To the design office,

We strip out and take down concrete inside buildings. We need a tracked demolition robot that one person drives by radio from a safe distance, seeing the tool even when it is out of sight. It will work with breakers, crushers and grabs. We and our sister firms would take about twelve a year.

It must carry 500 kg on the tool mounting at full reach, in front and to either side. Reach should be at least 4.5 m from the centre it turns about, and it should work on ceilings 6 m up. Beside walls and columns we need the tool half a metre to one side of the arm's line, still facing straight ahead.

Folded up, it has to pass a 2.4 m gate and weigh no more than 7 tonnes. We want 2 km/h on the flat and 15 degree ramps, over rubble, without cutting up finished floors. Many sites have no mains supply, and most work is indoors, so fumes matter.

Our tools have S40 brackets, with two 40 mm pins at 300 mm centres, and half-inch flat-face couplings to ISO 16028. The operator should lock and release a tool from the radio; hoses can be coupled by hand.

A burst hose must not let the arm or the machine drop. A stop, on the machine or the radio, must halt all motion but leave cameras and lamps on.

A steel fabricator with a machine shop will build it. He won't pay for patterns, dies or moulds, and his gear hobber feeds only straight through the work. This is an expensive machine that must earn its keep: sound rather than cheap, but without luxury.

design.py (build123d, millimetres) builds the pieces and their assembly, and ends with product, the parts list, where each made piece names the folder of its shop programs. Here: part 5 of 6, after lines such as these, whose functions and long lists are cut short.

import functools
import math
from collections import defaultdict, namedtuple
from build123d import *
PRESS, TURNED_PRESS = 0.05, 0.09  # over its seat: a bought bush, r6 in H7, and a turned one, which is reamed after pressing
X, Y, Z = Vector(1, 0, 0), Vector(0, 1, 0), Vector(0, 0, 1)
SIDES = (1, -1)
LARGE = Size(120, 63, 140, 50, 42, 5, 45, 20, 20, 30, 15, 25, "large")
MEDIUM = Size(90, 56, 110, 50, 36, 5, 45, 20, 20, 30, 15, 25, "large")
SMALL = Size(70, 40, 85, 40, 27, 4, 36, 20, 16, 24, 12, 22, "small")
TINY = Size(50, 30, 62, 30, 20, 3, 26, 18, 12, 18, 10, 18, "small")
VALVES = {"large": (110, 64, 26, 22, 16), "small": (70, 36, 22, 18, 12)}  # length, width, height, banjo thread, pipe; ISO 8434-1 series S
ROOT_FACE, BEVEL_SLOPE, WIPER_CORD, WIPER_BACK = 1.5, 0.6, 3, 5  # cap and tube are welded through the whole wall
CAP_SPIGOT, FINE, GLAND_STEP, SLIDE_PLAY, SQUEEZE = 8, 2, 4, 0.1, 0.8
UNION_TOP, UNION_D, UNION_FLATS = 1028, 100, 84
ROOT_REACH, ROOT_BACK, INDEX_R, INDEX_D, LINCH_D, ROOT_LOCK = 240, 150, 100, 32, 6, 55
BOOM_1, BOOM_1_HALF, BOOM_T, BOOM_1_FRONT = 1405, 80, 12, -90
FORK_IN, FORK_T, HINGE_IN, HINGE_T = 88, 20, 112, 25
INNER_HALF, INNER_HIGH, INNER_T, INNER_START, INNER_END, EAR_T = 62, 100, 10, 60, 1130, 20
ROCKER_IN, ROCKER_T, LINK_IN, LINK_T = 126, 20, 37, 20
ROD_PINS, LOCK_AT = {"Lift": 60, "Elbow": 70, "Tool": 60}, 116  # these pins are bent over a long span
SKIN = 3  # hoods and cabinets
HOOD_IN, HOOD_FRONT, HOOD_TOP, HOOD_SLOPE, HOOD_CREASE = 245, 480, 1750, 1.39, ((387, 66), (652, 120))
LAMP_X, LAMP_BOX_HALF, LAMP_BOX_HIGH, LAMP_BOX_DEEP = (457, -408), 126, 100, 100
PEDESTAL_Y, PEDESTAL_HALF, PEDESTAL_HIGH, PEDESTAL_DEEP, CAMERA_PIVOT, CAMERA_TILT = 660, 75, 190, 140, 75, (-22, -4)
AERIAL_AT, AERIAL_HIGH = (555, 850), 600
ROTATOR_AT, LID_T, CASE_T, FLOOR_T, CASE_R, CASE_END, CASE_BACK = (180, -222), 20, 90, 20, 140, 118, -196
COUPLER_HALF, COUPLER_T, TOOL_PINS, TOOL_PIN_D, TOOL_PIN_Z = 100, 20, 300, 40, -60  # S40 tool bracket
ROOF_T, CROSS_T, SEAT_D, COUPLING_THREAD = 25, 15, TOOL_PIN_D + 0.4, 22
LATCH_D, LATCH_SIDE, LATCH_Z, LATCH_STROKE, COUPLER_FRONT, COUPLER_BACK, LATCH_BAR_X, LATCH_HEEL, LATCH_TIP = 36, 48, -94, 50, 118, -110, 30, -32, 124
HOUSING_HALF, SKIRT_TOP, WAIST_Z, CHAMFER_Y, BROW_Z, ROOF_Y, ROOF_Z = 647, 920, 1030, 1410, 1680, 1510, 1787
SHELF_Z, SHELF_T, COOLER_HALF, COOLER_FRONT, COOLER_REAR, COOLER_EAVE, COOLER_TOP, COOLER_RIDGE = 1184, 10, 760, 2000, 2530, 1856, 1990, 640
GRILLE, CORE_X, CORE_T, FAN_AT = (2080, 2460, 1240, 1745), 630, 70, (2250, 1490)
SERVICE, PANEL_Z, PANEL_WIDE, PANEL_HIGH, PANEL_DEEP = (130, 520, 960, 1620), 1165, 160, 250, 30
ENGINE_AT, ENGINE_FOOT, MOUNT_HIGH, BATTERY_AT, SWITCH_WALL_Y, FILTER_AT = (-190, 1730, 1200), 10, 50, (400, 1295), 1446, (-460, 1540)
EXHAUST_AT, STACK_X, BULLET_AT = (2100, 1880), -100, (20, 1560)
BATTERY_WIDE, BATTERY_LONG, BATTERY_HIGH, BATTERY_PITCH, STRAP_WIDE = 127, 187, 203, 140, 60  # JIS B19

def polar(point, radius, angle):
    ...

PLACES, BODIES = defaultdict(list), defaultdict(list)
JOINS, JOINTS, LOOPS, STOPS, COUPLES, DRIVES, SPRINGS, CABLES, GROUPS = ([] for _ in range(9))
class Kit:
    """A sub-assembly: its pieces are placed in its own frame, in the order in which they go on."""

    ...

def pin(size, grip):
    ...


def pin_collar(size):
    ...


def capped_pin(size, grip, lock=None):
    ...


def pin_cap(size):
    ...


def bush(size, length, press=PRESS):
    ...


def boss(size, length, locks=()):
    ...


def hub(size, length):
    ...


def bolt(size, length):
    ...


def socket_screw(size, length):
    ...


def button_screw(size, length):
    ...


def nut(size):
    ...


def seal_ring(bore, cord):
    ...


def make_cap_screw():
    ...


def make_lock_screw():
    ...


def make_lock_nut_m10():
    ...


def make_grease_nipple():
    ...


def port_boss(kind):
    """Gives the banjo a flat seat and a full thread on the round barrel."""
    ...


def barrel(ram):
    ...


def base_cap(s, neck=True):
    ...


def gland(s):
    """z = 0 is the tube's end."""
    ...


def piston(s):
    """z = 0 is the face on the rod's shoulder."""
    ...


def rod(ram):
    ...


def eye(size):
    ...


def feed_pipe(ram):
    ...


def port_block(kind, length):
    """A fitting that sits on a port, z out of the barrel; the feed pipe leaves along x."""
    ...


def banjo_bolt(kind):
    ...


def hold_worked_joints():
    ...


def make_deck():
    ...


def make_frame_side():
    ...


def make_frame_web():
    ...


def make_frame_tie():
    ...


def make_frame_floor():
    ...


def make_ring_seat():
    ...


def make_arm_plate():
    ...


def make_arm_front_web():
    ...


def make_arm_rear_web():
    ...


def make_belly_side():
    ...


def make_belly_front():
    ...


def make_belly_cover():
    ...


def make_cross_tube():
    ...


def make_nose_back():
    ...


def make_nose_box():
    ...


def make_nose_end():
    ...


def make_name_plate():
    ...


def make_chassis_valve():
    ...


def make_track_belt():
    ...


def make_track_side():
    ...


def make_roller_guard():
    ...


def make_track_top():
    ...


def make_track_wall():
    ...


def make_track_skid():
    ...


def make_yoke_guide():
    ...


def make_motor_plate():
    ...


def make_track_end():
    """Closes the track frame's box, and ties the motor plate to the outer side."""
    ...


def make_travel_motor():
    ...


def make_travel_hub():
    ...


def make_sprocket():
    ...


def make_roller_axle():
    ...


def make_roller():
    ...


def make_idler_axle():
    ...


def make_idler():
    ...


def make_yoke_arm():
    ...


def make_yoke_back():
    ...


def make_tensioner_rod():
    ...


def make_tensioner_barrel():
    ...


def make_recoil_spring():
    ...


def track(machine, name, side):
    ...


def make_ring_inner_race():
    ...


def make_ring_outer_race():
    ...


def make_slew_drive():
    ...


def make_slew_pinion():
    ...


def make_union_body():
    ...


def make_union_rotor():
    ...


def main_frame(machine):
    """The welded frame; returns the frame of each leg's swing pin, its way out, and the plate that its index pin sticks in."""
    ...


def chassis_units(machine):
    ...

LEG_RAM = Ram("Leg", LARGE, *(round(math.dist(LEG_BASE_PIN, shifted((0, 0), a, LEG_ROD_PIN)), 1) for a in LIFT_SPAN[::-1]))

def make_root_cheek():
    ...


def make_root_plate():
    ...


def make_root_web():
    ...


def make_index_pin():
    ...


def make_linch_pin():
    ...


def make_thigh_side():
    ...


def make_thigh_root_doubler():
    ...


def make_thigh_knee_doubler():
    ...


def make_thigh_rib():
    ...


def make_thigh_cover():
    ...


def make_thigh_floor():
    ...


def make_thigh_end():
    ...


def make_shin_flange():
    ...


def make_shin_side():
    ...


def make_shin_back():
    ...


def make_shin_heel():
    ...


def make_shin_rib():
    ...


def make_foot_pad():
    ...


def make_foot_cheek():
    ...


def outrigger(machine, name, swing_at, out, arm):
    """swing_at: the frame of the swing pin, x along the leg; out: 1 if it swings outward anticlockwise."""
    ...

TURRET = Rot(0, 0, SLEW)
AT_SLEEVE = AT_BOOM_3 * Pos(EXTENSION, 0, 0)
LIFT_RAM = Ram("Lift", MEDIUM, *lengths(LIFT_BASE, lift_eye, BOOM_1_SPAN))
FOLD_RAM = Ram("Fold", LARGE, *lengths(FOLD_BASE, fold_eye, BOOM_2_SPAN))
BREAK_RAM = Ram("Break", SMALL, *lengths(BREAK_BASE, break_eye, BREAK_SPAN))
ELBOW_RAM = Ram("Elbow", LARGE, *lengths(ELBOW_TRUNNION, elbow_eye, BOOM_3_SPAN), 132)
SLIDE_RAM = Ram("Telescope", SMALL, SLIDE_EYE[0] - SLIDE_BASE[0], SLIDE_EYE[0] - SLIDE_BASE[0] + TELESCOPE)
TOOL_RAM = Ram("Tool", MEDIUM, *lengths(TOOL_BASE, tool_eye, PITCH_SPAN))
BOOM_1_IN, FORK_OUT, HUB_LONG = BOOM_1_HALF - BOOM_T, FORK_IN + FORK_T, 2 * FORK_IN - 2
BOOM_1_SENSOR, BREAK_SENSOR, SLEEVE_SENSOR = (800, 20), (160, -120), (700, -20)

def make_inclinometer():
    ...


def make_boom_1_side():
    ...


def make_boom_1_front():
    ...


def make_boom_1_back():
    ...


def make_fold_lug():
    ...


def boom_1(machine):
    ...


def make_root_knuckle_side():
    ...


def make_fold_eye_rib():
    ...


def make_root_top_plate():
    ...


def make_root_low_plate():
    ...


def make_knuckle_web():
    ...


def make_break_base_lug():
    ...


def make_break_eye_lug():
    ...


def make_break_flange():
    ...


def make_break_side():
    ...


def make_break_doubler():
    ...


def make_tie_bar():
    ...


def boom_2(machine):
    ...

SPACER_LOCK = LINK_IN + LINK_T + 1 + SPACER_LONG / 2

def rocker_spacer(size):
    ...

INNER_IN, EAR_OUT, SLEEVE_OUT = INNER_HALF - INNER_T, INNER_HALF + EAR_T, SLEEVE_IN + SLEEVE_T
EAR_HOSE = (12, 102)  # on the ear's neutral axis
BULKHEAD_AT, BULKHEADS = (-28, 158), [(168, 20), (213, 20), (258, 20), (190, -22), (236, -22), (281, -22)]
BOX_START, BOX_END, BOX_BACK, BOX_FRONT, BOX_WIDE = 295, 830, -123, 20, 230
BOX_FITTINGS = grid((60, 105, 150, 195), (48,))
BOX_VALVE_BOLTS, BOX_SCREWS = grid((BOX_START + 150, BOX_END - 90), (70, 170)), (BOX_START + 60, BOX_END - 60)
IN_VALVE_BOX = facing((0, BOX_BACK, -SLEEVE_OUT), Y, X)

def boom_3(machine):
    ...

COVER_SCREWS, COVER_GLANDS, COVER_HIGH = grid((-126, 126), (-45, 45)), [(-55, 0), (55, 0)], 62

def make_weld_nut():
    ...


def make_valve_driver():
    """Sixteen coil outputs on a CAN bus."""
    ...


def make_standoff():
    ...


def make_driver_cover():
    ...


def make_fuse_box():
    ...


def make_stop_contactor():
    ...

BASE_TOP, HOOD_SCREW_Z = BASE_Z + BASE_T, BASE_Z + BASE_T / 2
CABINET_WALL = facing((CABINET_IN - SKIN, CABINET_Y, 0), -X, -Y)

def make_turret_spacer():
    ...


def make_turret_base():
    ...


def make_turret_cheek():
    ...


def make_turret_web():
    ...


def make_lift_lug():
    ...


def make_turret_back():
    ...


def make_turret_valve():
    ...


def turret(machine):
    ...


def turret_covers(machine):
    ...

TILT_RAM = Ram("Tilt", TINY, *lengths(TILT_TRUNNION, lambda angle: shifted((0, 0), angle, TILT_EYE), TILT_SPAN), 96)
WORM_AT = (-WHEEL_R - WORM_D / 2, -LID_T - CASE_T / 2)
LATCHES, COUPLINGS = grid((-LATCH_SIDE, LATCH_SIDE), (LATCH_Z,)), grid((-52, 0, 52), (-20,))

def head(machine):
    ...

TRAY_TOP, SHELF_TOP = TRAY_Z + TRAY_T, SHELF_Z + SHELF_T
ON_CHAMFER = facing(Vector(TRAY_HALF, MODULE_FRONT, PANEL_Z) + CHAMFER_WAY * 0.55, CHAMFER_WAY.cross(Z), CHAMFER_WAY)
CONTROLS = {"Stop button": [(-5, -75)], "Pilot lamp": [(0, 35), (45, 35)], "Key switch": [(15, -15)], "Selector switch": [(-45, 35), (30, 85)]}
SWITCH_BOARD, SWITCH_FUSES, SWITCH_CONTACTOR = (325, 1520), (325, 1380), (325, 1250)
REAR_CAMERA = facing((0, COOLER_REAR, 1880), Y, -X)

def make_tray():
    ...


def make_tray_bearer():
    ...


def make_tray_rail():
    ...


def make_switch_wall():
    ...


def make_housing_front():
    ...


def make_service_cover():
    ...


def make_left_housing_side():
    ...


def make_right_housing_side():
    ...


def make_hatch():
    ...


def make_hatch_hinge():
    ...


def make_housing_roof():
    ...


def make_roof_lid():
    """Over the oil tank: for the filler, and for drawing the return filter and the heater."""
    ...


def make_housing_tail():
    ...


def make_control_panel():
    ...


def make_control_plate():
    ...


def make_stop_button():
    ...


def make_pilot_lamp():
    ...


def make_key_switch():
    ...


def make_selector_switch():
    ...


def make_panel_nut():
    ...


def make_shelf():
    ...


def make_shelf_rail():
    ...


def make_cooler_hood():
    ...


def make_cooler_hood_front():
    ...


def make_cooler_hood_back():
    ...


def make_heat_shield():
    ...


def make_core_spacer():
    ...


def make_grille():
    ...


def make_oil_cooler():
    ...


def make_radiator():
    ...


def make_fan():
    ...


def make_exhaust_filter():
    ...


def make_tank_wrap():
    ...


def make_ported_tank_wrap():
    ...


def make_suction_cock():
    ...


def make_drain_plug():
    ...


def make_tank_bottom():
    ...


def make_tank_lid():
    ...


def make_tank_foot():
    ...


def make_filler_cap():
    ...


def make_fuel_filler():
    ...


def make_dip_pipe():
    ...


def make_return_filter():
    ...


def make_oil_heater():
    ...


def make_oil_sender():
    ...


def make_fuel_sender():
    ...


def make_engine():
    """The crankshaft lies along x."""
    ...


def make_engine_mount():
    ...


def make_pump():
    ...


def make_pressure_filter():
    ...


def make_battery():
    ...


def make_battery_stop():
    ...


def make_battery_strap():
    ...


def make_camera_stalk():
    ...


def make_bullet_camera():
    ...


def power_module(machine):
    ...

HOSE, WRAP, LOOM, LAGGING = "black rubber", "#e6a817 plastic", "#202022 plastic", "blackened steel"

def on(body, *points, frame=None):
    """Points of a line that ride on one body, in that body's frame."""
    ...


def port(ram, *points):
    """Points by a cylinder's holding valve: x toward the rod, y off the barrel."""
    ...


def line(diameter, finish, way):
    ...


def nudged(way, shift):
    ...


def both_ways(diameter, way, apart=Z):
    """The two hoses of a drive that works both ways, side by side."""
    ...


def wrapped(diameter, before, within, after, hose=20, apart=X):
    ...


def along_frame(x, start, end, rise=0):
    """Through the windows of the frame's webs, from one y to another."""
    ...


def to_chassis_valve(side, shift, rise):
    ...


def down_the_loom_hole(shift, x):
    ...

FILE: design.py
def chassis_lines(legs):
    line(50, HOSE, on("frame", (-290, 1511, 978), (-295, 1620, 980), (-370, 1715, 1020), (-410, 1730, 1118)))  # tank to pump, 38 bore
    line(25, HOSE, on("frame", (-460, 1670, 1200), (-460, 1630, 1150), (-460, 1640, 980), (-460, 1578, 930)))  # pump to pressure filter
    line(25, HOSE, on("frame", (-422, 1540, 930), (-370, 1570, 918), (-300, 1630, 912), (60, 1600, 912)) + down_the_loom_hole(-25, 195) + along_frame(215, 1000, -850, -10) + to_chassis_valve(1, -14, -8))
    cooler = on("frame", (CORE_X, 2070, 1260), (560, 2060, 1260), (520, 1985, 1220), (520, 1900, 1060), (535, 1700, 1000), (505, 1535, 1000), (340, 1490, 985))
    line(25, HOSE, cooler + down_the_loom_hole(25, 245)[1:] + along_frame(245, 1000, -850, -10) + to_chassis_valve(1, 14, -8))  # return
    low_behind_engine = on("frame", (CORE_X, 2440, 1260), (500, 2400, 1250), (400, 2180, 1230), (0, 2090, 1225), (-300, 2010, 1300))
    line(25, HOSE, low_behind_engine + on("frame", (-360, 1900, 1520), (-345, 1760, 1660), (-330, 1500, 1670), (-290, 1390, 1605), (-280, 1352, 1590)))  # cooler to return filter
    line(10, HOSE, on("frame", (-480, 1730, 1305), (-540, 1740, 1260), (-525, 1790, 1000), (-400, 1760, 905), (-200, 1670, 895), (60, 1640, 895)) + nudged(down_the_loom_hole(-25, 195), (0, 0, 28))[:3]
         + on("frame", (185, 1275, 860), (205, 1130, 745)) + along_frame(190, 1000, -850, -16) + to_chassis_valve(1, -26, 12))  # load sense, to the pump's regulator
    tank_port = on("frame", (-400, 1520, 1405), (-400, 1443, 1408))
    line(16, HOSE, on("frame", (-360, 1730, 1282), (-360, 1715, 1360), (-385, 1620, 1400)) + tank_port)  # the pump's case drain
    tee = on("frame", (0, 900, 720))  # the other case drains meet here, and go to the tank past cooler and filter
    line(16, HOSE, tee + on("frame", (90, 1100, 750), (215, 1215, 790), (235, 1275, 860), (228, 1345, 975), (220, SWITCH_WALL_Y, 985), (170, 1478, 1040), (-200, 1472, 1150), (-330, 1560, 1330)) + tank_port)
    line(12, HOSE, on("frame", (70, 396, 560), (130, 440, 600), (60, 560, 640), (0, 700, 640), (0, 800, 690)) + tee)  # slew motor
    line(14, HOSE, on("frame", (0, 66, 680), (60, 180, 650), (150, 400, 630), (60, 560, 640), (0, 700, 640), (0, 800, 690)) + tee)  # union: rotator motor, lock cylinder and both upper banks
    line(10, HOSE, to_chassis_valve(-1, 26, 12)[::-1] + along_frame(-180, -850, -220) + on("frame", (-110, -130, 750), (0, -110, 740), (0, -66, 740)))  # load sense from the upper banks
    for side in SIDES:
        to_motor = on("frame", (side * 130, 950, 730), (side * 90, 1080, 630), (side * 206, 1150, 590), (side * 380, 1260, 470), (side * 430, 1380, 365), (side * 475, 1405, 345))
        line(12, HOSE, nudged(to_motor[:0:-1], (0, 21, 0)) + on("frame", (side * 20, 1000, 660)) + tee)  # travel motor's case drain
        line(8, HOSE, to_chassis_valve(side, 0, 34)[::-1] + along_frame(side * 335, -850, 760) + nudged(to_motor, (0, -20, 0)))  # its two-speed pilot
        both_ways(20, to_chassis_valve(side, 0, 18)[::-1] + along_frame(side * 312, -850, 760) + to_motor)
    for z, y in ((1680, 1680), (1300, 1640)):  # coolant
        line(32, HOSE, on("frame", (-CORE_X, 2130, z), (-540, 2110, z), (-505, 1950, z + 20), (-470, y + 90, z / 2 + 790), (-300, y + 10, z / 2 + 780), (-170, y + 10, z / 2 + 770)))
    line(70, LAGGING, on("frame", (330, 1585, 1640), (440, 1572, 1640), (520, 1660, 1645), (525, 1850, 1660), (440, 2040, 1650), (280, 2100, 1655), (220, 2100, 1750)))  # exhaust, 50 pipe in glass-fibre lagging
    for x, y in ((-220, 2400), (-80, 2430)):  # fuel and its return: behind the heat shield, down the tank's far end and along the shelf
        line(12, HOSE, on("frame", (x, 2380, 1854), (x - 25, y, 1895), (-330, y + 10, 1885), (-375, y, 1760), (-375, y - 30, 1400), (-370, 2200, 1290 + (y - 2400) / 2), (x - 20, 2050, 1340), (x + 140, 1950, 1390), (x + 160, 1858, 1400)))
    for shift, z in ((-14, 720), (14, 690)):  # to the rotary union and back
        line(22, HOSE, to_chassis_valve(-1, shift, -8)[::-1] + along_frame(-220 + shift, -850, -220, -12) + on("frame", (-150, -40, z + 5), (-66, 0, z)))
    both_ways(16, to_chassis_valve(-1, 0, 14)[::-1] + along_frame(-255, -850, 100) + on("frame", (-140, 270, 730), (-130, 350, 600), (-70, 396, 560)))  # slew motor
    for name, frame in legs.items():
        side = math.copysign(1, frame.position.X)
        world = lambda *points: on("frame", *((side * x, y, z) for x, y, z in points))
        over = on(name + " root", (-130, 258, 20), (-5, 282, 42), (105, 250, 62), (205, 180, 64), frame=frame)
        if name.startswith("front"):
            before, within = world((230, -1170, 880), (330, -1190, 915), (390, -1126, 915), (370, -1020, 925), (240, -900, 940)), world((260, -770, 930), (430, -705, 905), (620, -660, 900), (790, -630, 930), (930, -680, 975))  # 40 under the turret
        else:
            before = to_chassis_valve(side, 0, -16)[::-1] + along_frame(side * 285, -850, 760) + world((310, 1050, 770), (400, 1130, 775), (520, 1250, 770))
            within = world((660, 1420, 725), (820, 1500, 668), (985, 1530, 720), (1005, 1550, 890), (965, 1665, 1020))
        wrapped(50, before, within + over, port(name, (58, -12, 34)), apart=Z)


def turret_lines():
    valve = lambda k: on("turret", (350 + 33 * k, 470, 1190), (350 + 33 * k, 585, 1160), (350 + 33 * k, 610, BASE_TOP + 72))
    for k, y in enumerate((-185, -215)):  # from the rotary union
        line(22, HOSE, on("turret", (0, -12 - 24 * k, UNION_TOP), (20, y / 2 - 10, 1065), (130, y, 1058), (290 + 25 * k, y + 30, 1056), (310 + 25 * k, 60, 1060), (350 + 28 * k, 300, 1100)) + valve(6 * k))
    end_cover = on("turret", (560, 460, 1140), (615, 570, 1105), (605, 628, BASE_TOP + 52), (569, 630, BASE_TOP + 50))
    for diameter, k, end in ((10, 0, valve(4)), (14, 1, end_cover)):  # load sense and drain
        line(diameter, HOSE, on("turret", (22, -20 + 20 * k, UNION_TOP), (50, -75, 1075), (110, -160 - 14 * k, 1082), (300, -150, 1090 + 16 * k), (335, 60, 1095 + 16 * k), (400, 300, 1130 + 16 * k)) + end)
    wrapped(46, port("fold", (0, 0, 0), (-40, 45, 0)), on("turret", (-25, -150, 1620), (35, -180, 1420), (95, -215, 1160)), on("turret", (200, -250, 1085), (300, -130, 1110), (325, 150, 1170)) + valve(2))
    wrapped(44, port("right lift", (0, 0, 0), (10, 45, 0), (10, 50, -60)), on("turret", (-270, -105, 1740), (-270, -160, 1520), (-265, -225, 1290), (-245, -170, 1300), (-265, -60, 1500)), on("turret", (-268, 60, 1560), (-205, 260, 1350), (-160, 560, 1260), (0, 720, 1220), (220, 560, 1240)) + valve(1)[1:])
    both_ways(20, port("left lift", (0, 0, 0), (0, 45, 0), (-10, 50, 70)) + on("turret", (285, 20, 1690), (270, 190, 1440), (320, 340, 1260)) + valve(3), X)
    for k in range(3):
        rise = on("turret", (230, 470 + 30 * k, 1330), (175, 490 + 50 * k, 1650)) + on("boom 1", (880, 200 + 85 * k, -190), (1200, 150 + 55 * k, -190))
        line(22, HOSE, on("turret", (380 + 33 * k, 655, BASE_TOP + 72), (370 + 33 * k, 630, 1180)) + rise + BUNDLE[:1])
    both_ways(20, valve(5)[::-1] + on("turret", (200, 640, 1330), (-130, 600, 1600)) + on("boom 1", (850, 200, 130), (1300, 130, 160)) + FAR_BUNDLE[:1], X)


BUNDLE = on("boom 2", (-20, 110, -195), (110, 105, -280), (290, -20, -408)) + on("break box", (20, -395, 185), (195, -365, 290), (375, -345, 280), (510, -340, 157), (585, -340, 0))
FAR_BUNDLE = on("boom 2", (90, 40, 190)) + on("break box", (190, 200, 20), (365, 235, 200), (570, 235, 315), (790, 235, 285)) + on("knuckle", (60, -20, 250), (200, 200, 270))


def work_port(k):
    """From a section of the head valve, by an elbow under the cover."""
    x = BOX_VALVE_BOLTS[0][0] + 98 + 52 * k
    return on("sleeve", (x, 120, BOOM_T + 72), (x + (8 if k else -25), 120, BOOM_T + 102), frame=AT_SLEEVE * IN_VALVE_BOX)


def boom_lines():
    line(110, WRAP, BUNDLE)
    line(60, WRAP, FAR_BUNDLE)
    to_box = on("boom 3", (607, 275, -230), (790, 315, -205)) + on("sleeve", (520, 255, -195), (565, 90, -190))
    to_sleeve = on("boom 3", (281, 140, 280), (490, 195, 275), (706, 262, 270))
    line(105, WRAP, to_box)
    line(70, WRAP, to_sleeve)
    for k, (out, up) in enumerate(BULKHEADS):
        fan, turn = polar((0, 0), 26, 60 * k), polar((0, 0), 18, 60 * k)
        fitting = lambda side, *runs: on("boom 3", *((BULKHEAD_AT[0] - INNER_T + run, BULKHEAD_AT[1] + side * up, side * (EAR_OUT + out)) for run in runs))
        line(20, HOSE, fitting(-1, -70, -100) + on("knuckle", (520 - 25 * k, 300 + 3 * up + 12 * k, -EAR_OUT - out - 30), (60 - 12 * k, 300 + 18 * k, -370 - 10 * k)) + nudged(BUNDLE[:-3:-1], fan))
        line(20, HOSE, fitting(-1, 72, 140) + nudged(to_box[:2], fan))
        line(20, HOSE, fitting(1, -70, -100) + on("knuckle", (520 - 25 * k, 300 + 2 * up, EAR_OUT + out)) + nudged(FAR_BUNDLE[-1:], turn))
        if k >= len(BOX_FITTINGS):  # the last two feed the telescope
            lane = 14 * (k - len(BOX_FITTINGS)) - 7
            inside = port("telescope", (0, 0, lane), (-90, 20, lane)) + on("boom 3", (200, 66, lane), (70, 68, lane), (25 + lane, 85, 15), (EAR_HOSE[0] + lane, EAR_HOSE[1], INNER_HALF), (EAR_HOSE[0] + lane, EAR_HOSE[1], 115))
            line(14, HOSE, inside + on("boom 3", (60, 85, 180), (120, 90, EAR_OUT + out - 50)) + fitting(1, 105, 72))
        else:
            box = lambda run: on("sleeve", (BOX_START - run, BOX_BACK + BOOM_T + BOX_FITTINGS[k][1], -SLEEVE_OUT - BOX_FITTINGS[k][0]))
            line(18, HOSE, nudged(to_box[-1:], turn) + on("sleeve", (500, 55, -150 - 35 * k), (260, 55, -SLEEVE_OUT - BOX_FITTINGS[k][0]), (165, -10, -SLEEVE_OUT - BOX_FITTINGS[k][0])) + box(110) + box(70))
            tail = on("sleeve", (520 + 15 * k, 290 - 22 * k, 262 - 14 * k), (700, 190 - 14 * k, 215 - 14 * k), (900, 60 - 22 * k, 135), (1080, -40 - 22 * k, 175), (1300, -70 - 20 * k, 200))
            line(20, HOSE, fitting(1, 72, 130) + nudged(to_sleeve, turn) + tail + on("head", (130, 45 + 10 * k, 150), (150 + 14 * k, 85, 60), (ROTATOR_AT[0] - 18 + 12 * k, -90, 0)) + on("rotator", (-12 + 8 * k, 0, 34)))
    for shift in (-14, 14):
        line(16, HOSE, port("elbow", (shift, 0, 0), (shift, 50, -30)) + on("knuckle", (-80, 330 + 2 * shift, -230), (-150, 200 + shift, -390)) + BUNDLE[-1:])
        line(14, HOSE, port("break", (shift, 0, 0), (shift + 20, 45, 0)) + on("break box", (470, -330 + shift, -110), (560, -340, -50)) + BUNDLE[-1:])
    wrapped(42, port("tool", (0, 0, 0), (-20, 30, -50)), on("sleeve", (636, 400, -95), (500, 415, -100), (400, 395, -115), (335, 280, -130), (330, 110, -120)), on("sleeve", (370, 10, -125), (440, -10, -170)) + work_port(0)[::-1], 16)
    out_of_box = lambda k, z: work_port(k) + on("sleeve", (BOX_END - 90, -15, z), (BOX_END - 10, -65, z), (BOX_END + 50, -90, z))
    tilt_loop = on("sleeve", (BOX_END + 60, -100, -235), (1062, -118, -250), (1308, -110, -300)) + on("head", (0, -133, -389), (60, -82, -465), (130, 81, -465), (180, 215, -400))
    wrapped(40, out_of_box(2, -235)[:-1], tilt_loop, port("tilt", (0, 60, 0), (0, 0, 0)), 16)
    line(18, HOSE, tilt_loop[4:5] + on("head", (170, -20, -600), (190, 110, -510), (190, 175, -370)) + port("tilt", (18, 0, 0)))  # leak oil
    motor_loop = on("sleeve", (1120, -200, -60), (1330, -215, 100)) + on("rotator", (-40, -240, -90), (110, -236, -140), (195, -215, -120), (183, -220, -50))
    wrapped(38, out_of_box(1, -140), motor_loop, on("rotator", (178, -205, 25), (CASE_END + 85, -155, 48), (CASE_END + 85, WORM_AT[0], WORM_AT[1] + 74)), 18)
    for y, z in COUPLINGS:
        line(18, HOSE, on("coupler", (8, y / 4, -ROOF_T), (22, y / 3, -53), (65, y * 0.8, -53), (84, y, -36), (COUPLER_FRONT - COUPLER_T - 4, y, z)))
    line(12, HOSE, on("coupler", (-12, 0, -ROOF_T), (-12, 0, -50), (-8, 0, LATCH_Z + 22)))  # lock cylinder; it empties into the drain line, so no return pressure works against the springs


def wiring():
    wall = lambda *points: on("frame", *((x, SWITCH_WALL_Y - off, z) for x, off, z in points))
    fused = wall((340, 26, 1329), (330, 65, 1305))
    post = lambda x, y: (BATTERY_AT[0] + x * (BATTERY_PITCH / 2 + 30), BATTERY_AT[1] + y * 65, TRAY_TOP + BATTERY_HIGH + 22)
    plus, minus = post(-1, -1), post(1, -1)
    gland = lambda k: wall(*((SWITCH_BOARD[0] + COVER_GLANDS[k][0], SKIN + COVER_HIGH + off, SWITCH_BOARD[1]) for off in (-12, 30)))
    line(14, "#b01820 plastic", on("frame", post(-1, 1), (BATTERY_AT[0], BATTERY_AT[1] + 50, 1140), post(1, 1)))  # the two batteries in series
    line(12, "#b01820 plastic", on("frame", plus, (plus[0], plus[1] + 20, 1230)) + wall((290, 70, 1295), (280, 26, 1329)))  # battery to fuses
    line(12, LOOM, on("frame", minus, (minus[0] + 20, minus[1] + 30, 1170), (555, 1370, 1140), (538, 1410, 990), (535, 1420, TRAY_TOP)))  # battery to frame
    line(12, "#b01820 plastic", on("frame", plus, (250, 1280, 1190), (118, 1400, 1200), (110, 1480, 1330), (200, 1500, 1480), (280, 1550, 1500)))  # alternator
    to_starter = on("frame", (118, 1400, 1250), (110, 1480, 1330), (300, 1490, 1370), (500, 1540, 1370), (520, 1900, 1320), (250, 1975, 1275), (50, 1930, 1270))
    line(14, "#b01820 plastic", on("frame", plus, (250, 1280, 1200)) + to_starter)
    line(6, LOOM, fused + wall((200, 80, 1280)) + to_starter)  # from the key: starter relay and stop solenoid
    line(14, LOOM, on("frame", (410, 1968, 940), (410, 1995, 950), (410, 2030, 915), (410, 2030, TRAY_TOP)))  # earth strap, as the engine stands on rubber
    line(8, LOOM, wall((310, 26, 1329), (300, 70, 1310), (235, 90, 1265), (240, 70, 1170), (285, 38, 1204)))  # fuses to contactor
    line(8, LOOM, wall((365, 38, 1204), (385, 50, 1170), (450, 50, 1250), (450, 90, 1420), (300, 130, 1500)) + gland(0)[::-1] + wall((234, 24, 1555)))  # contactor to driver
    line(8, LOOM, on("frame", (0, -75, -PANEL_DEEP - 36), (0, -20, -85), frame=ON_CHAMFER) + wall((480, 90, 1190), (400, 75, 1175), (325, 55, 1170), (325, 38, 1204)))  # stop button
    for x, y in CONTROLS["Key switch"] + CONTROLS["Pilot lamp"] + CONTROLS["Selector switch"]:
        line(6, LOOM, on("frame", (x, y, -PANEL_DEEP - 36), (x, y, -85), (15, 20, -115), frame=ON_CHAMFER) + wall((440, 70, 1290), (370, 50, 1300), (370, 26, 1329)))
    to_coils = on("frame", (215, 1225, 950), (215, 1205, 860), (240, 1110, 790)) + along_frame(250, 1000, -850, 16) + to_chassis_valve(1, 0, 22)[:3] + on("frame", (200, -1235, 915), (110, -1200, 925), (100, -1174, 894))
    for diameter, plug in ((18, wall((300, 24, 1473))), (10, wall((289, 24, 1567)))):  # chassis coils
        line(diameter, LOOM, plug + gland(0) + wall((230, 125, 1420), (185, 90, 1200)) + to_coils)
    switched = wall((365, 38, 1204), (350, 50, 1165), (250, 70, 1130))
    line(6, LOOM, switched + to_coils)  # the dump valve: it opens, and unloads the pump, when the contactor drops
    to_slip_ring = on("frame", (190, 1225, 950), (190, 1205, 860), (205, 1110, 780)) + along_frame(170, 1000, 500) + on("frame", (130, 250, 730), (90, 60, 640), (45, 0, 600))
    line(8, LOOM, wall((413, 24, 1556)) + gland(1) + wall((250, 130, 1400), (170, 110, 1200)) + to_slip_ring)  # bus
    line(10, LOOM, fused + wall((220, 100, 1260), (175, 120, 1150)) + to_slip_ring)  # the turret's standing rail, ahead of the contactor
    line(10, LOOM, switched + to_slip_ring)  # the turret's coil rail, from the contactor's second pole
    line(6, LOOM, wall((325, 38, 1204), (315, 50, 1165), (240, 80, 1120)) + to_slip_ring)  # stop loop, to the radio's relays and back
    line(8, LOOM, fused + wall((200, 80, 1360), (125, 90, 1530)) + on("frame", (-40, 1310, 1630), (-120, 1295, 1569)))  # oil heater
    line(6, LOOM, wall((390, 24, 1567)) + gland(1) + on("frame", (100, 1230, 1610), (-330, 1200, 1600), (-420, 1270, 1585), (-420, 1295, 1538)))  # oil level and temperature
    for side in SIDES:  # fans
        line(8, LOOM, fused + wall((200, 110, 1400), (120, 70, 1640)) + on("frame", (side * 580, 1500, 1740), (side * 615, 1950, 1755), (side * 610, 2150, 1800), (side * 715, 2230, 1790), (side * 720, 2250, 1698)))
    to_rear = gland(1) + wall((450, 100, 1660)) + on("frame", (610, 1540, 1750), (615, 2030, 1765), (540, 2260, 1880), (330, 2310, 1900))  # clear of the exhaust, and round its shield
    to_cameras = fused + wall((200, 110, 1400), (120, 70, 1640))  # ahead of the contactor, so the fixed cameras stay live in a stop
    line(6, LOOM, to_cameras + on("frame", (40, 1520, 1730), (*BULLET_AT, ROOF_Z + SKIN)))
    line(6, LOOM, to_cameras + to_rear[2:] + on("frame", (30, 2420, 1900), (0, COOLER_REAR, REAR_CAMERA.position.Z)))
    line(6, LOOM, wall((390, 24, 1567)) + to_rear + on("frame", (120, 2340, 1895), (80, 2380, 1852)))  # fuel sender
    for stalk in (Pos(*BULLET_AT, ROOF_Z + SKIN), REAR_CAMERA):  # out of the bracket's foot into the camera's back
        line(6, LOOM, on("frame", (0, 7, 12), (0, 40, 50), (0, 80, 130), (0, 72, 166), (0, 45, 170), frame=stalk))
    inside = lambda *points: on("turret", *points, frame=TURRET * CABINET_WALL)
    through = lambda x, shift: inside((x + shift, 1130, 70), (x + shift, 1100, 0), (x + shift, 1100, -50))
    from_slip_ring = on("turret", (-15, -15, UNION_TOP), (-30, -110, 1060), (-140, -190, 1054), (-285, -130, 1054), (-290, 200, 1060), (-215, 460, 1095)) + through(130, 8)[::-1]
    line(10, LOOM, from_slip_ring + inside((60, 1105, 50), (45, 1129, 23)))  # standing rail to the fuses
    line(10, LOOM, inside((15, 1129, 23), (-60, 1120, 75), (-150, 1280, 60), (-150, 1470, 60), (-70, 1505, 50), (-45, 1534, 30)))  # fuses to radio, cameras and lamps
    line(6, LOOM, from_slip_ring + inside((160, 1300, 80), (130, 1490, 70), (45, 1534, 30)))  # stop loop
    line(8, LOOM, from_slip_ring + inside((120, 1220, 60), (88, 1270, 21)))  # bus
    for z in (1338, 1478):  # coil rail to each driver
        line(10, LOOM, from_slip_ring + inside((60, 1200, 110), (-120, z - 50, 75), (-91, z, 21)))
    line(16, LOOM, inside((-60, 1253, 21), (-110, 1220, 70)) + through(-130, 8) + on("turret", (-100, 790, 1160), (150, 790, 1160), (380, 780, 1110), (400, 712, 1067)))  # turret coils
    for way in (((15, 1534, 30), (110, 1510, 60), (88, 1475, 21)), ((88, 1410, 21), (110, 1373, 50), (88, 1336, 21))):  # bus: radio and both drivers
        line(8, LOOM, inside(*way))
    head_loom = on("boom 1", (300, 215, 60), (700, 185, 40), (1250, 125, 60))
    to_head_valve = on("knuckle", (450, 150, 230)) + on("boom 3", (200, -190, 150), (480, -260, -60)) + on("sleeve", (230, -170, -340), (300, 45, -345), (390, 50, -280), (440, -40, -288), (505, -66, -290), (538, -69, -263))
    line(14, LOOM, inside((60, 1393, 21), (130, 1350, 70)) + through(130, -9) + on("turret", (-170, 560, 1200), (-140, 560, 1330)) + head_loom + on("boom 2", (-40, 110, 120)) + FAR_BUNDLE + to_head_valve)  # head coils and inclinometers
    for start, body, at, z in ((head_loom[1:2], "boom 1", BOOM_1_SENSOR, BOOM_1_HALF), (FAR_BUNDLE[:1], "boom 2", BREAK_SENSOR, FORK_OUT), (on("sleeve", (700, 180, 180)), "sleeve", SLEEVE_SENSOR, SLEEVE_OUT)):
        line(6, LOOM, start + on(body, (at[0], at[1] + 100, z + 30), (at[0], at[1] + 22, z + 14)))
    up_to = lambda x: on("turret", (x, PEDESTAL_Y, HOOD_TOP - 80), (x, PEDESTAL_Y, HOOD_TOP + 30))
    for x, way in zip(LAMP_X, (inside((-45, 1534, 30), (-160, 1400, 90)) + through(-130, -9) + on("turret", (-100, 830, 1170), (300, 820, 1250), (440, 700, 1500)), inside((45, 1534, 30), (60, 1510, 110)))):
        line(8, LOOM, way + up_to(x) + on("turret", (x, PEDESTAL_Y + 3, HOOD_TOP + PEDESTAL_HIGH)))  # camera
        line(6, LOOM, way + up_to(x) + on("turret", (x, PEDESTAL_Y - 25, HOOD_TOP + LAMP_BOX_HIGH / 2), (x, HOOD_FRONT + 10 + LAMP_BOX_DEEP, HOOD_TOP + LAMP_BOX_HIGH / 2)))  # lamp
    line(6, LOOM, on("turret", (440, 700, 1500), (540, 830, 1620), (*AERIAL_AT, HOOD_TOP - 22)))


# ---------------------------------------------------------------- pieces that differ only in size
def make_hub_60x122():
    return hub(60, 122)


def make_bush_60x60():
    return bush(60, 60)


def make_bolt_m16x45():
    return bolt(16, 45)


def make_bolt_m12x30():
    return bolt(12, 30)


def make_bolt_m10x20():
    return bolt(10, 20)


def make_bolt_m16x40():
    return bolt(16, 40)


def make_bolt_m16x35():
    return bolt(16, 35)


def make_bolt_m12x45():
    return bolt(12, 45)


def make_button_screw_m8x12():
    return button_screw(8, 12)


def make_bolt_m10x30():
    return bolt(10, 30)


def make_bolt_m16x70():
    return bolt(16, 70)


def make_hub_50x224():
    return hub(50, 224)


def make_boss_50x55():
    return boss(50, 55, [ROOT_LOCK - LINK_IN])


def make_pin_collar_60():
    return pin_collar(60)


def make_bush_50x50():
    return bush(50, 50)


def make_pin_60x174():
    return pin(60, 174)


def make_bolt_m10x90():
    return bolt(10, 90)


def make_boss_50x20():
    return boss(50, 20)


def make_pin_collar_50():
    return pin_collar(50)


def make_boss_50x96():
    return boss(50, 96)


def make_leg_tube():
    return barrel(LEG_RAM)


def make_port_boss_large():
    return port_boss("large")


def make_base_cap_120():
    return base_cap(LARGE)


def make_eye_50():
    return eye(50)


def make_bush_50x70():
    return bush(50, 70)


def make_leg_rod():
    return rod(LEG_RAM)


def make_gland_120():
    return gland(LARGE)


def make_rod_seal_120():
    return seal_ring(LARGE.rod - SLIDE_PLAY, LARGE.cord)


def make_wiper_120():
    return seal_ring(LARGE.rod - SLIDE_PLAY, WIPER_CORD)


def make_gland_seal_120():
    return seal_ring(LARGE.bore - 2 * LARGE.cord, LARGE.cord)


def make_piston_120():
    return piston(LARGE)


def make_piston_seal_120():
    return seal_ring(LARGE.bore - 2 * LARGE.cord, LARGE.cord)


def make_holding_valve_large():
    return port_block("large", VALVES["large"][0])


def make_leg_pipe():
    return feed_pipe(LEG_RAM)


def make_banjo_large():
    return port_block("large", 0)


def make_banjo_bolt_large():
    return banjo_bolt("large")


def make_pin_50x184():
    return capped_pin(50, 184, ROOT_LOCK)


def make_pin_cap_50():
    return pin_cap(50)


def make_pin_50x266():
    return pin(50, 266)


def make_bolt_m10x80():
    return bolt(10, 80)


def make_hub_40x130():
    return hub(40, 130)


def make_bush_40x40():
    return bush(40, 40)


def make_pin_collar_40():
    return pin_collar(40)


def make_pin_40x162():
    return pin(40, 162)


def make_bolt_m10x70():
    return bolt(10, 70)


def make_bolt_m10x16():
    return bolt(10, 16)


def make_button_screw_m4x8():
    return button_screw(4, 8)


def make_button_screw_m6x16():
    return button_screw(6, 16)


def make_nut_m12():
    return nut(12)


def make_button_screw_m6x12():
    return button_screw(6, 12)


def make_button_screw_m8x16():
    return button_screw(8, 16)


def make_button_screw_m8x40():
    return button_screw(8, 40)


def make_boss_60x34():
    return boss(60, 34)


def make_socket_screw_m16x110():
    return socket_screw(16, 110)


def make_hub_60x174():
    return hub(60, 174)


def make_boss_60x306():
    return boss(60, 306, [153 - LOCK_AT, 153 + LOCK_AT])


def make_pin_60x244():
    return pin(60, 244)

def make_lift_tube():
    return barrel(LIFT_RAM)


def make_base_cap_90():
    return base_cap(MEDIUM)


def make_lift_rod():
    return rod(LIFT_RAM)


def make_eye_60():
    return eye(60)


def make_bush_60x70():
    return bush(60, 70)


def make_gland_90():
    return gland(MEDIUM)


def make_rod_seal_90():
    return seal_ring(MEDIUM.rod - SLIDE_PLAY, MEDIUM.cord)


def make_wiper_90():
    return seal_ring(MEDIUM.rod - SLIDE_PLAY, WIPER_CORD)


def make_gland_seal_90():
    return seal_ring(MEDIUM.bore - 2 * MEDIUM.cord, MEDIUM.cord)


def make_piston_90():
    return piston(MEDIUM)


def make_piston_seal_90():
    return seal_ring(MEDIUM.bore - 2 * MEDIUM.cord, MEDIUM.cord)


def make_lift_pipe():
    return feed_pipe(LIFT_RAM)


def make_pin_50x124():
    return pin(50, 124)


def make_pin_60x454():
    return capped_pin(60, 454, LOCK_AT)


def make_pin_cap_60():
    return pin_cap(60)


def make_boss_50x87():
    return boss(50, 87)


def make_fold_tube():
    return barrel(FOLD_RAM)


def make_fold_rod():
    return rod(FOLD_RAM)


def make_fold_pipe():
    return feed_pipe(FOLD_RAM)


def make_pin_50x248():
    return pin(50, 248)


def make_hub_60x222():
    return hub(60, 222)


def make_pin_60x274():
    return pin(60, 274)


def make_hub_40x222():
    return hub(40, 222)


def make_pin_40x274():
    return pin(40, 274)


def make_boss_50x40():
    return boss(50, 40, [LOCK_AT - FORK_IN + 4])


def make_break_tube():
    return barrel(BREAK_RAM)


def make_port_boss_small():
    return port_boss("small")


def make_base_cap_70():
    return base_cap(SMALL)


def make_eye_40():
    return eye(40)


def make_bush_40x50():
    return bush(40, 50)


def make_break_rod():
    return rod(BREAK_RAM)


def make_gland_70():
    return gland(SMALL)


def make_rod_seal_70():
    return seal_ring(SMALL.rod - SLIDE_PLAY, SMALL.cord)


def make_wiper_70():
    return seal_ring(SMALL.rod - SLIDE_PLAY, WIPER_CORD)


def make_gland_seal_70():
    return seal_ring(SMALL.bore - 2 * SMALL.cord, SMALL.cord)


def make_piston_70():
    return piston(SMALL)


def make_piston_seal_70():
    return seal_ring(SMALL.bore - 2 * SMALL.cord, SMALL.cord)


def make_holding_valve_small():
    return port_block("small", VALVES["small"][0])


def make_break_pipe():
    return feed_pipe(BREAK_RAM)


def make_banjo_small():
    return port_block("small", 0)


def make_banjo_bolt_small():
    return banjo_bolt("small")


def make_pin_40x100():
    return pin(40, 100)


def make_boss_50x26():
    return boss(50, 26)


def make_boss_40x32():
    return boss(40, 32)


def make_telescope_tube():
    return barrel(SLIDE_RAM)


def make_telescope_rod():
    return rod(SLIDE_RAM)


def make_telescope_pipe():
    return feed_pipe(SLIDE_RAM)


def make_pin_40x124():
    return capped_pin(40, 124)


def make_pin_cap_40():
    return pin_cap(40)


def make_socket_screw_m8x10():
    return socket_screw(8, 10)


def make_boss_50x51():
    return boss(50, 51)


def make_boss_40x54():
    return boss(40, 54)


def make_boss_50x248():
    return boss(50, 248, [124 - LOCK_AT, 124 + LOCK_AT])


def make_hub_50x194():
    return hub(50, 194)


def make_pin_40x168():
    return capped_pin(40, 168)


def make_elbow_tube():
    return barrel(ELBOW_RAM)


def make_plain_cap_120():
    return base_cap(LARGE, neck=False)


def make_elbow_rod():
    return rod(ELBOW_RAM)


def make_eye_70():
    return eye(70)


def make_bush_70x70():
    return bush(70, 70)


def make_elbow_pipe():
    return feed_pipe(ELBOW_RAM)


def make_bush_60x20():
    return bush(60, 20)


def make_socket_screw_m10x55():
    return socket_screw(10, 55)


def make_hub_50x122():
    return hub(50, 122)


def make_bush_70x20():
    return bush(70, 20)


def make_rocker_spacer_70():
    return rocker_spacer(70)


def make_bush_50x20():
    return bush(50, 20)


def make_pin_50x292():
    return capped_pin(50, 292, LOCK_AT)


def make_pin_70x300():
    return capped_pin(70, 300, SPACER_LOCK)


def make_pin_cap_70():
    return pin_cap(70)


def make_pin_50x176():
    return pin(50, 176)


def make_tool_tube():
    return barrel(TOOL_RAM)


def make_tool_rod():
    return rod(TOOL_RAM)


def make_tool_pipe():
    return feed_pipe(TOOL_RAM)


def make_bush_50x40():
    return bush(50, 40)


def make_rocker_spacer_60():
    return rocker_spacer(60)


def make_pin_60x300():
    return capped_pin(60, 300, SPACER_LOCK)


def make_bush_150x20():
    return bush(150, 20, TURNED_PRESS)


def make_socket_screw_m10x30():
    return socket_screw(10, 30)


def make_socket_screw_m8x45():
    return socket_screw(8, 45)


def make_boss_30x34():
    return boss(30, 34)


def make_pin_collar_30():
    return pin_collar(30)


def make_socket_screw_m12x40():
    return socket_screw(12, 40)


def make_socket_screw_m6x20():
    return socket_screw(6, 20)


def make_tilt_tube():
    return barrel(TILT_RAM)


def make_plain_cap_50():
    return base_cap(TINY, neck=False)


def make_tilt_rod():
    return rod(TILT_RAM)


def make_eye_30():
    return eye(30)


def make_bush_30x40():
    return bush(30, 40)


def make_gland_50():
    return gland(TINY)


def make_rod_seal_50():
    return seal_ring(TINY.rod - SLIDE_PLAY, TINY.cord)


def make_wiper_50():
    return seal_ring(TINY.rod - SLIDE_PLAY, WIPER_CORD)


def make_gland_seal_50():
    return seal_ring(TINY.bore - 2 * TINY.cord, TINY.cord)


def make_piston_50():
    return piston(TINY)


def make_piston_seal_50():
    return seal_ring(TINY.bore - 2 * TINY.cord, TINY.cord)


def make_tilt_pipe():
    return feed_pipe(TILT_RAM)


def make_bush_30x25():
    return bush(30, 25)


def make_pin_30x116():
    return pin(30, 116)


def make_socket_screw_m16x150():
    return socket_screw(16, 150)


def make_nut_m16():
    return nut(16)


# ---------------------------------------------------------------- the machine, in the order in which it goes together
LEG_NAMES = ("front left", "front right", "rear left", "rear right")


def lay_out():
    machine = Kit("machine", "frame", Location())
    corners = main_frame(machine)
    for name, side in zip(("left track", "right track"), SIDES):
        track(machine, name, side)
    chassis_units(machine)
    legs = {name: outrigger(machine, name, *corner) for name, corner in zip(LEG_NAMES, corners)}
    power_module(machine)
    turret(machine)
    boom_1(machine)
    boom_2(machine)
    boom_3(machine)
    head(machine)
    turret_covers(machine)
    hold_worked_joints()
    chassis_lines(legs)
    turret_lines()
    boom_lines()
    wiring()
    return GROUPS + machine.steps

def copies(piece, shape):
    return [place * shape for place in PLACES[piece]]


def made(folder, material, finish, **words):
    return {"folder": folder, "material": material, "finish": finish, **words}


def bought(name, **words):
    return {"bought": name, **words}


if __name__ == "__main__":
    order = lay_out()
    assembly = Compound(children=[
        *copies("Deck", make_deck()),  # Deck
        *copies("Ring seat", make_ring_seat()),  # Ring seat
        *copies("Frame side", make_frame_side()),  # Frame side
        *copies("Frame web", make_frame_web()),  # Frame web
        *copies("Frame tie", make_frame_tie()),  # Frame tie
        *copies("Frame floor", make_frame_floor()),  # Frame floor
        *copies("Nose back", make_nose_back()),  # Nose back
        *copies("Arm plate", make_arm_plate()),  # Arm plate
        *copies("Arm front web", make_arm_front_web()),  # Arm front web
        *copies("Arm rear web", make_arm_rear_web()),  # Arm rear web
        *copies("Hub 60x122", make_hub_60x122()),  # Hub 60x122
        *copies("Belly side", make_belly_side()),  # Belly side
        *copies("Belly front", make_belly_front()),  # Belly front
        *copies("Cross tube", make_cross_tube()),  # Cross tube
        *copies("Track top", make_track_top()),  # Track top
        *copies("Track wall", make_track_wall()),  # Track wall
        *copies("Track skid", make_track_skid()),  # Track skid
        *copies("Track side", make_track_side()),  # Track side
        *copies("Yoke guide", make_yoke_guide()),  # Yoke guide
        *copies("Motor plate", make_motor_plate()),  # Motor plate
        *copies("Track end", make_track_end()),  # Track end
        *copies("Nose box", make_nose_box()),  # Nose box
        *copies("Nose end", make_nose_end()),  # Nose end
        *copies("Bush 60x60", make_bush_60x60()),  # Bush 60x60
        *copies("Yoke back", make_yoke_back()),  # Yoke back
        *copies("Yoke arm", make_yoke_arm()),  # Yoke arm
        *copies("Tensioner rod", make_tensioner_rod()),  # Tensioner rod
        *copies("Tensioner barrel", make_tensioner_barrel()),  # Tensioner barrel
        *copies("Recoil spring", make_recoil_spring()),  # Recoil spring
        *copies("Bolt M16x45", make_bolt_m16x45()),  # Bolt M16x45
        *copies("Idler axle", make_idler_axle()),  # Idler axle
        *copies("Idler", make_idler()),  # Idler
        *copies("Bolt M12x30", make_bolt_m12x30()),  # Bolt M12x30
        *copies("Roller axle", make_roller_axle()),  # Roller axle
        *copies("Roller", make_roller()),  # Roller
        *copies("Roller guard", make_roller_guard()),  # Roller guard
        *copies("Bolt M10x20", make_bolt_m10x20()),  # Bolt M10x20
        *copies("Bolt M16x40", make_bolt_m16x40()),  # Bolt M16x40
        *copies("Bolt M16x35", make_bolt_m16x35()),  # Bolt M16x35
        *copies("Travel motor", make_travel_motor()),  # Travel motor
        *copies("Travel hub", make_travel_hub()),  # Travel hub
        *copies("Sprocket", make_sprocket()),  # Sprocket
        *copies("Bolt M12x45", make_bolt_m12x45()),  # Bolt M12x45
        *copies("Track belt", make_track_belt()),  # Track belt
        *copies("Chassis valve", make_chassis_valve()),  # Chassis valve
        *copies("Name plate", make_name_plate()),  # Name plate
        *copies("Button screw M8x12", make_button_screw_m8x12()),  # Button screw M8x12
        *copies("Belly cover", make_belly_cover()),  # Belly cover
        *copies("Slew drive", make_slew_drive()),  # Slew drive
        *copies("Slew pinion", make_slew_pinion()),  # Slew pinion
        *copies("Union body", make_union_body()),  # Union body
        *copies("Union rotor", make_union_rotor()),  # Union rotor
        *copies("Bolt M10x30", make_bolt_m10x30()),  # Bolt M10x30
        *copies("Ring inner race", make_ring_inner_race()),  # Ring inner race
        *copies("Ring outer race", make_ring_outer_race()),  # Ring outer race
        *copies("Bolt M16x70", make_bolt_m16x70()),  # Bolt M16x70
        *copies("Root web", make_root_web()),  # Root web
        *copies("Root plate", make_root_plate()),  # Root plate
        *copies("Root cheek", make_root_cheek()),  # Root cheek
        *copies("Hub 50x224", make_hub_50x224()),  # Hub 50x224
        *copies("Boss 50x55", make_boss_50x55()),  # Boss 50x55
        *copies("Pin collar 60", make_pin_collar_60()),  # Pin collar 60
        *copies("Bush 50x50", make_bush_50x50()),  # Bush 50x50
        *copies("Pin 60x174", make_pin_60x174()),  # Pin 60x174
        *copies("Grease nipple", make_grease_nipple()),  # Grease nipple
        *copies("Bolt M10x90", make_bolt_m10x90()),  # Bolt M10x90
        *copies("Lock nut M10", make_lock_nut_m10()),  # Lock nut M10
        *copies("Index pin", make_index_pin()),  # Index pin
        *copies("Linch pin", make_linch_pin()),  # Linch pin
        *copies("Thigh floor", make_thigh_floor()),  # Thigh floor
        *copies("Thigh side", make_thigh_side()),  # Thigh side
        *copies("Thigh end", make_thigh_end()),  # Thigh end
        *copies("Thigh rib", make_thigh_rib()),  # Thigh rib
        *copies("Thigh cover", make_thigh_cover()),  # Thigh cover
        *copies("Thigh root doubler", make_thigh_root_doubler()),  # Thigh root doubler
        *copies("Boss 50x20", make_boss_50x20()),  # Boss 50x20
        *copies("Pin collar 50", make_pin_collar_50()),  # Pin collar 50
        *copies("Thigh knee doubler", make_thigh_knee_doubler()),  # Thigh knee doubler
        *copies("Boss 50x96", make_boss_50x96()),  # Boss 50x96
        *copies("Leg tube", make_leg_tube()),  # Leg tube
        *copies("Port boss large", make_port_boss_large()),  # Port boss large
        *copies("Base cap 120", make_base_cap_120()),  # Base cap 120
        *copies("Eye 50", make_eye_50()),  # Eye 50
        *copies("Bush 50x70", make_bush_50x70()),  # Bush 50x70
        *copies("Leg rod", make_leg_rod()),  # Leg rod
        *copies("Gland 120", make_gland_120()),  # Gland 120
        *copies("Rod seal 120", make_rod_seal_120()),  # Rod seal 120
        *copies("Wiper 120", make_wiper_120()),  # Wiper 120
        *copies("Gland seal 120", make_gland_seal_120()),  # Gland seal 120
        *copies("Piston 120", make_piston_120()),  # Piston 120
        *copies("Piston seal 120", make_piston_seal_120()),  # Piston seal 120
        *copies("Holding valve large", make_holding_valve_large()),  # Holding valve large
        *copies("Leg pipe", make_leg_pipe()),  # Leg pipe
        *copies("Banjo large", make_banjo_large()),  # Banjo large
        *copies("Banjo bolt large", make_banjo_bolt_large()),  # Banjo bolt large
        *copies("Pin 50x184", make_pin_50x184()),  # Pin 50x184
        *copies("Pin cap 50", make_pin_cap_50()),  # Pin cap 50
        *copies("Cap screw", make_cap_screw()),  # Cap screw
        *copies("Lock screw", make_lock_screw()),  # Lock screw
        *copies("Pin 50x266", make_pin_50x266()),  # Pin 50x266
        *copies("Bolt M10x80", make_bolt_m10x80()),  # Bolt M10x80
        *copies("Shin flange", make_shin_flange()),  # Shin flange
        *copies("Shin side", make_shin_side()),  # Shin side
        *copies("Shin back", make_shin_back()),  # Shin back
        *copies("Shin heel", make_shin_heel()),  # Shin heel
        *copies("Shin rib", make_shin_rib()),  # Shin rib
        *copies("Hub 40x130", make_hub_40x130()),  # Hub 40x130
        *copies("Bush 40x40", make_bush_40x40()),  # Bush 40x40
        *copies("Foot pad", make_foot_pad()),  # Foot pad
        *copies("Foot cheek", make_foot_cheek()),  # Foot cheek
        *copies("Pin collar 40", make_pin_collar_40()),  # Pin collar 40
        *copies("Pin 40x162", make_pin_40x162()),  # Pin 40x162
        *copies("Bolt M10x70", make_bolt_m10x70()),  # Bolt M10x70
        *copies("Tray", make_tray()),  # Tray
        *copies("Tray bearer", make_tray_bearer()),  # Tray bearer
        *copies("Tray rail", make_tray_rail()),  # Tray rail
        *copies("Switch wall", make_switch_wall()),  # Switch wall
        *copies("Weld nut", make_weld_nut()),  # Weld nut
        *copies("Battery stop", make_battery_stop()),  # Battery stop
        *copies("Battery", make_battery()),  # Battery
        *copies("Battery strap", make_battery_strap()),  # Battery strap
        *copies("Bolt M10x16", make_bolt_m10x16()),  # Bolt M10x16
        *copies("Standoff", make_standoff()),  # Standoff
        *copies("Valve driver", make_valve_driver()),  # Valve driver
        *copies("Button screw M4x8", make_button_screw_m4x8()),  # Button screw M4x8
        *copies("Driver cover", make_driver_cover()),  # Driver cover
        *copies("Button screw M6x16", make_button_screw_m6x16()),  # Button screw M6x16
        *copies("Fuse box", make_fuse_box()),  # Fuse box
        *copies("Stop contactor", make_stop_contactor()),  # Stop contactor
        *copies("Tank bottom", make_tank_bottom()),  # Tank bottom
        *copies("Tank wrap", make_tank_wrap()),  # Tank wrap
        *copies("Ported tank wrap", make_ported_tank_wrap()),  # Ported tank wrap
        *copies("Tank lid", make_tank_lid()),  # Tank lid
        *copies("Tank foot", make_tank_foot()),  # Tank foot
        *copies("Suction cock", make_suction_cock()),  # Suction cock
        *copies("Drain plug", make_drain_plug()),  # Drain plug
        *copies("Oil sender", make_oil_sender()),  # Oil sender
        *copies("Return filter", make_return_filter()),  # Return filter
        *copies("Oil heater", make_oil_heater()),  # Oil heater
        *copies("Filler cap", make_filler_cap()),  # Filler cap
        *copies("Engine mount", make_engine_mount()),  # Engine mount
        *copies("Engine", make_engine()),  # Engine
        *copies("Pump", make_pump()),  # Pump
        *copies("Nut M12", make_nut_m12()),  # Nut M12
        *copies("Pressure filter", make_pressure_filter()),  # Pressure filter
        *copies("Housing front", make_housing_front()),  # Housing front
        *copies("Left housing side", make_left_housing_side()),  # Left housing side
        *copies("Right housing side", make_right_housing_side()),  # Right housing side
        *copies("Housing roof", make_housing_roof()),  # Housing roof
        *copies("Housing tail", make_housing_tail()),  # Housing tail
        *copies("Shelf", make_shelf()),  # Shelf
        *copies("Shelf rail", make_shelf_rail()),  # Shelf rail
        *copies("Hatch", make_hatch()),  # Hatch
        *copies("Hatch hinge", make_hatch_hinge()),  # Hatch hinge
        *copies("Button screw M6x12", make_button_screw_m6x12()),  # Button screw M6x12
        *copies("Control panel", make_control_panel()),  # Control panel
        *copies("Control plate", make_control_plate()),  # Control plate
        *copies("Stop button", make_stop_button()),  # Stop button
        *copies("Pilot lamp", make_pilot_lamp()),  # Pilot lamp
        *copies("Key switch", make_key_switch()),  # Key switch
        *copies("Selector switch", make_selector_switch()),  # Selector switch
        *copies("Panel nut", make_panel_nut()),  # Panel nut
        *copies("Camera stalk", make_camera_stalk()),  # Camera stalk
        *copies("Bullet camera", make_bullet_camera()),  # Bullet camera
        *copies("Roof lid", make_roof_lid()),  # Roof lid
        *copies("Service cover", make_service_cover()),  # Service cover
        *copies("Dip pipe", make_dip_pipe()),  # Dip pipe
        *copies("Fuel sender", make_fuel_sender()),  # Fuel sender
        *copies("Fuel filler", make_fuel_filler()),  # Fuel filler
        *copies("Cooler hood", make_cooler_hood()),  # Cooler hood
        *copies("Cooler hood front", make_cooler_hood_front()),  # Cooler hood front
        *copies("Cooler hood back", make_cooler_hood_back()),  # Cooler hood back
        *copies("Heat shield", make_heat_shield()),  # Heat shield
        *copies("Grille", make_grille()),  # Grille
        *copies("Oil cooler", make_oil_cooler()),  # Oil cooler
        *copies("Fan", make_fan()),  # Fan
        *copies("Button screw M8x16", make_button_screw_m8x16()),  # Button screw M8x16
        *copies("Core spacer", make_core_spacer()),  # Core spacer
        *copies("Button screw M8x40", make_button_screw_m8x40()),  # Button screw M8x40
        *copies("Radiator", make_radiator()),  # Radiator
        *copies("Exhaust filter", make_exhaust_filter()),  # Exhaust filter
        *copies("Turret base", make_turret_base()),  # Turret base
        *copies("Turret spacer", make_turret_spacer()),  # Turret spacer
        *copies("Turret cheek", make_turret_cheek()),  # Turret cheek
        *copies("Turret web", make_turret_web()),  # Turret web
        *copies("Turret back", make_turret_back()),  # Turret back
        *copies("Boss 60x34", make_boss_60x34()),  # Boss 60x34
        *copies("Lift lug", make_lift_lug()),  # Lift lug
        *copies("Socket screw M16x110", make_socket_screw_m16x110()),  # Socket screw M16x110
        *copies("Turret valve", make_turret_valve()),  # Turret valve
        *copies("Boom 1 front", make_boom_1_front()),  # Boom 1 front
        *copies("Fold lug", make_fold_lug()),  # Fold lug
        *copies("Boom 1 side", make_boom_1_side()),  # Boom 1 side
        *copies("Boom 1 back", make_boom_1_back()),  # Boom 1 back
        *copies("Hub 60x174", make_hub_60x174()),  # Hub 60x174
        *copies("Boss 60x306", make_boss_60x306()),  # Boss 60x306
        *copies("Inclinometer", make_inclinometer()),  # Inclinometer
        *copies("Pin 60x244", make_pin_60x244()),  # Pin 60x244
        *copies("Lift tube", make_lift_tube()),  # Lift tube
        *copies("Base cap 90", make_base_cap_90()),  # Base cap 90
        *copies("Lift rod", make_lift_rod()),  # Lift rod
        *copies("Eye 60", make_eye_60()),  # Eye 60
        *copies("Bush 60x70", make_bush_60x70()),  # Bush 60x70
        *copies("Gland 90", make_gland_90()),  # Gland 90
        *copies("Rod seal 90", make_rod_seal_90()),  # Rod seal 90
        *copies("Wiper 90", make_wiper_90()),  # Wiper 90
        *copies("Gland seal 90", make_gland_seal_90()),  # Gland seal 90
        *copies("Piston 90", make_piston_90()),  # Piston 90
        *copies("Piston seal 90", make_piston_seal_90()),  # Piston seal 90
        *copies("Lift pipe", make_lift_pipe()),  # Lift pipe
        *copies("Pin 50x124", make_pin_50x124()),  # Pin 50x124
        *copies("Pin 60x454", make_pin_60x454()),  # Pin 60x454
        *copies("Pin cap 60", make_pin_cap_60()),  # Pin cap 60
        *copies("Knuckle web", make_knuckle_web()),  # Knuckle web
        *copies("Root top plate", make_root_top_plate()),  # Root top plate
        *copies("Root low plate", make_root_low_plate()),  # Root low plate
        *copies("Fold eye rib", make_fold_eye_rib()),  # Fold eye rib
        *copies("Root knuckle side", make_root_knuckle_side()),  # Root knuckle side
        *copies("Boss 50x87", make_boss_50x87()),  # Boss 50x87
        *copies("Break base lug", make_break_base_lug()),  # Break base lug
        *copies("Fold tube", make_fold_tube()),  # Fold tube
        *copies("Fold rod", make_fold_rod()),  # Fold rod
        *copies("Fold pipe", make_fold_pipe()),  # Fold pipe
        *copies("Pin 50x248", make_pin_50x248()),  # Pin 50x248
        *copies("Break flange", make_break_flange()),  # Break flange
        *copies("Break side", make_break_side()),  # Break side
        *copies("Break doubler", make_break_doubler()),  # Break doubler
        *copies("Break eye lug", make_break_eye_lug()),  # Break eye lug
        *copies("Tie bar", make_tie_bar()),  # Tie bar
        *copies("Hub 60x222", make_hub_60x222()),  # Hub 60x222
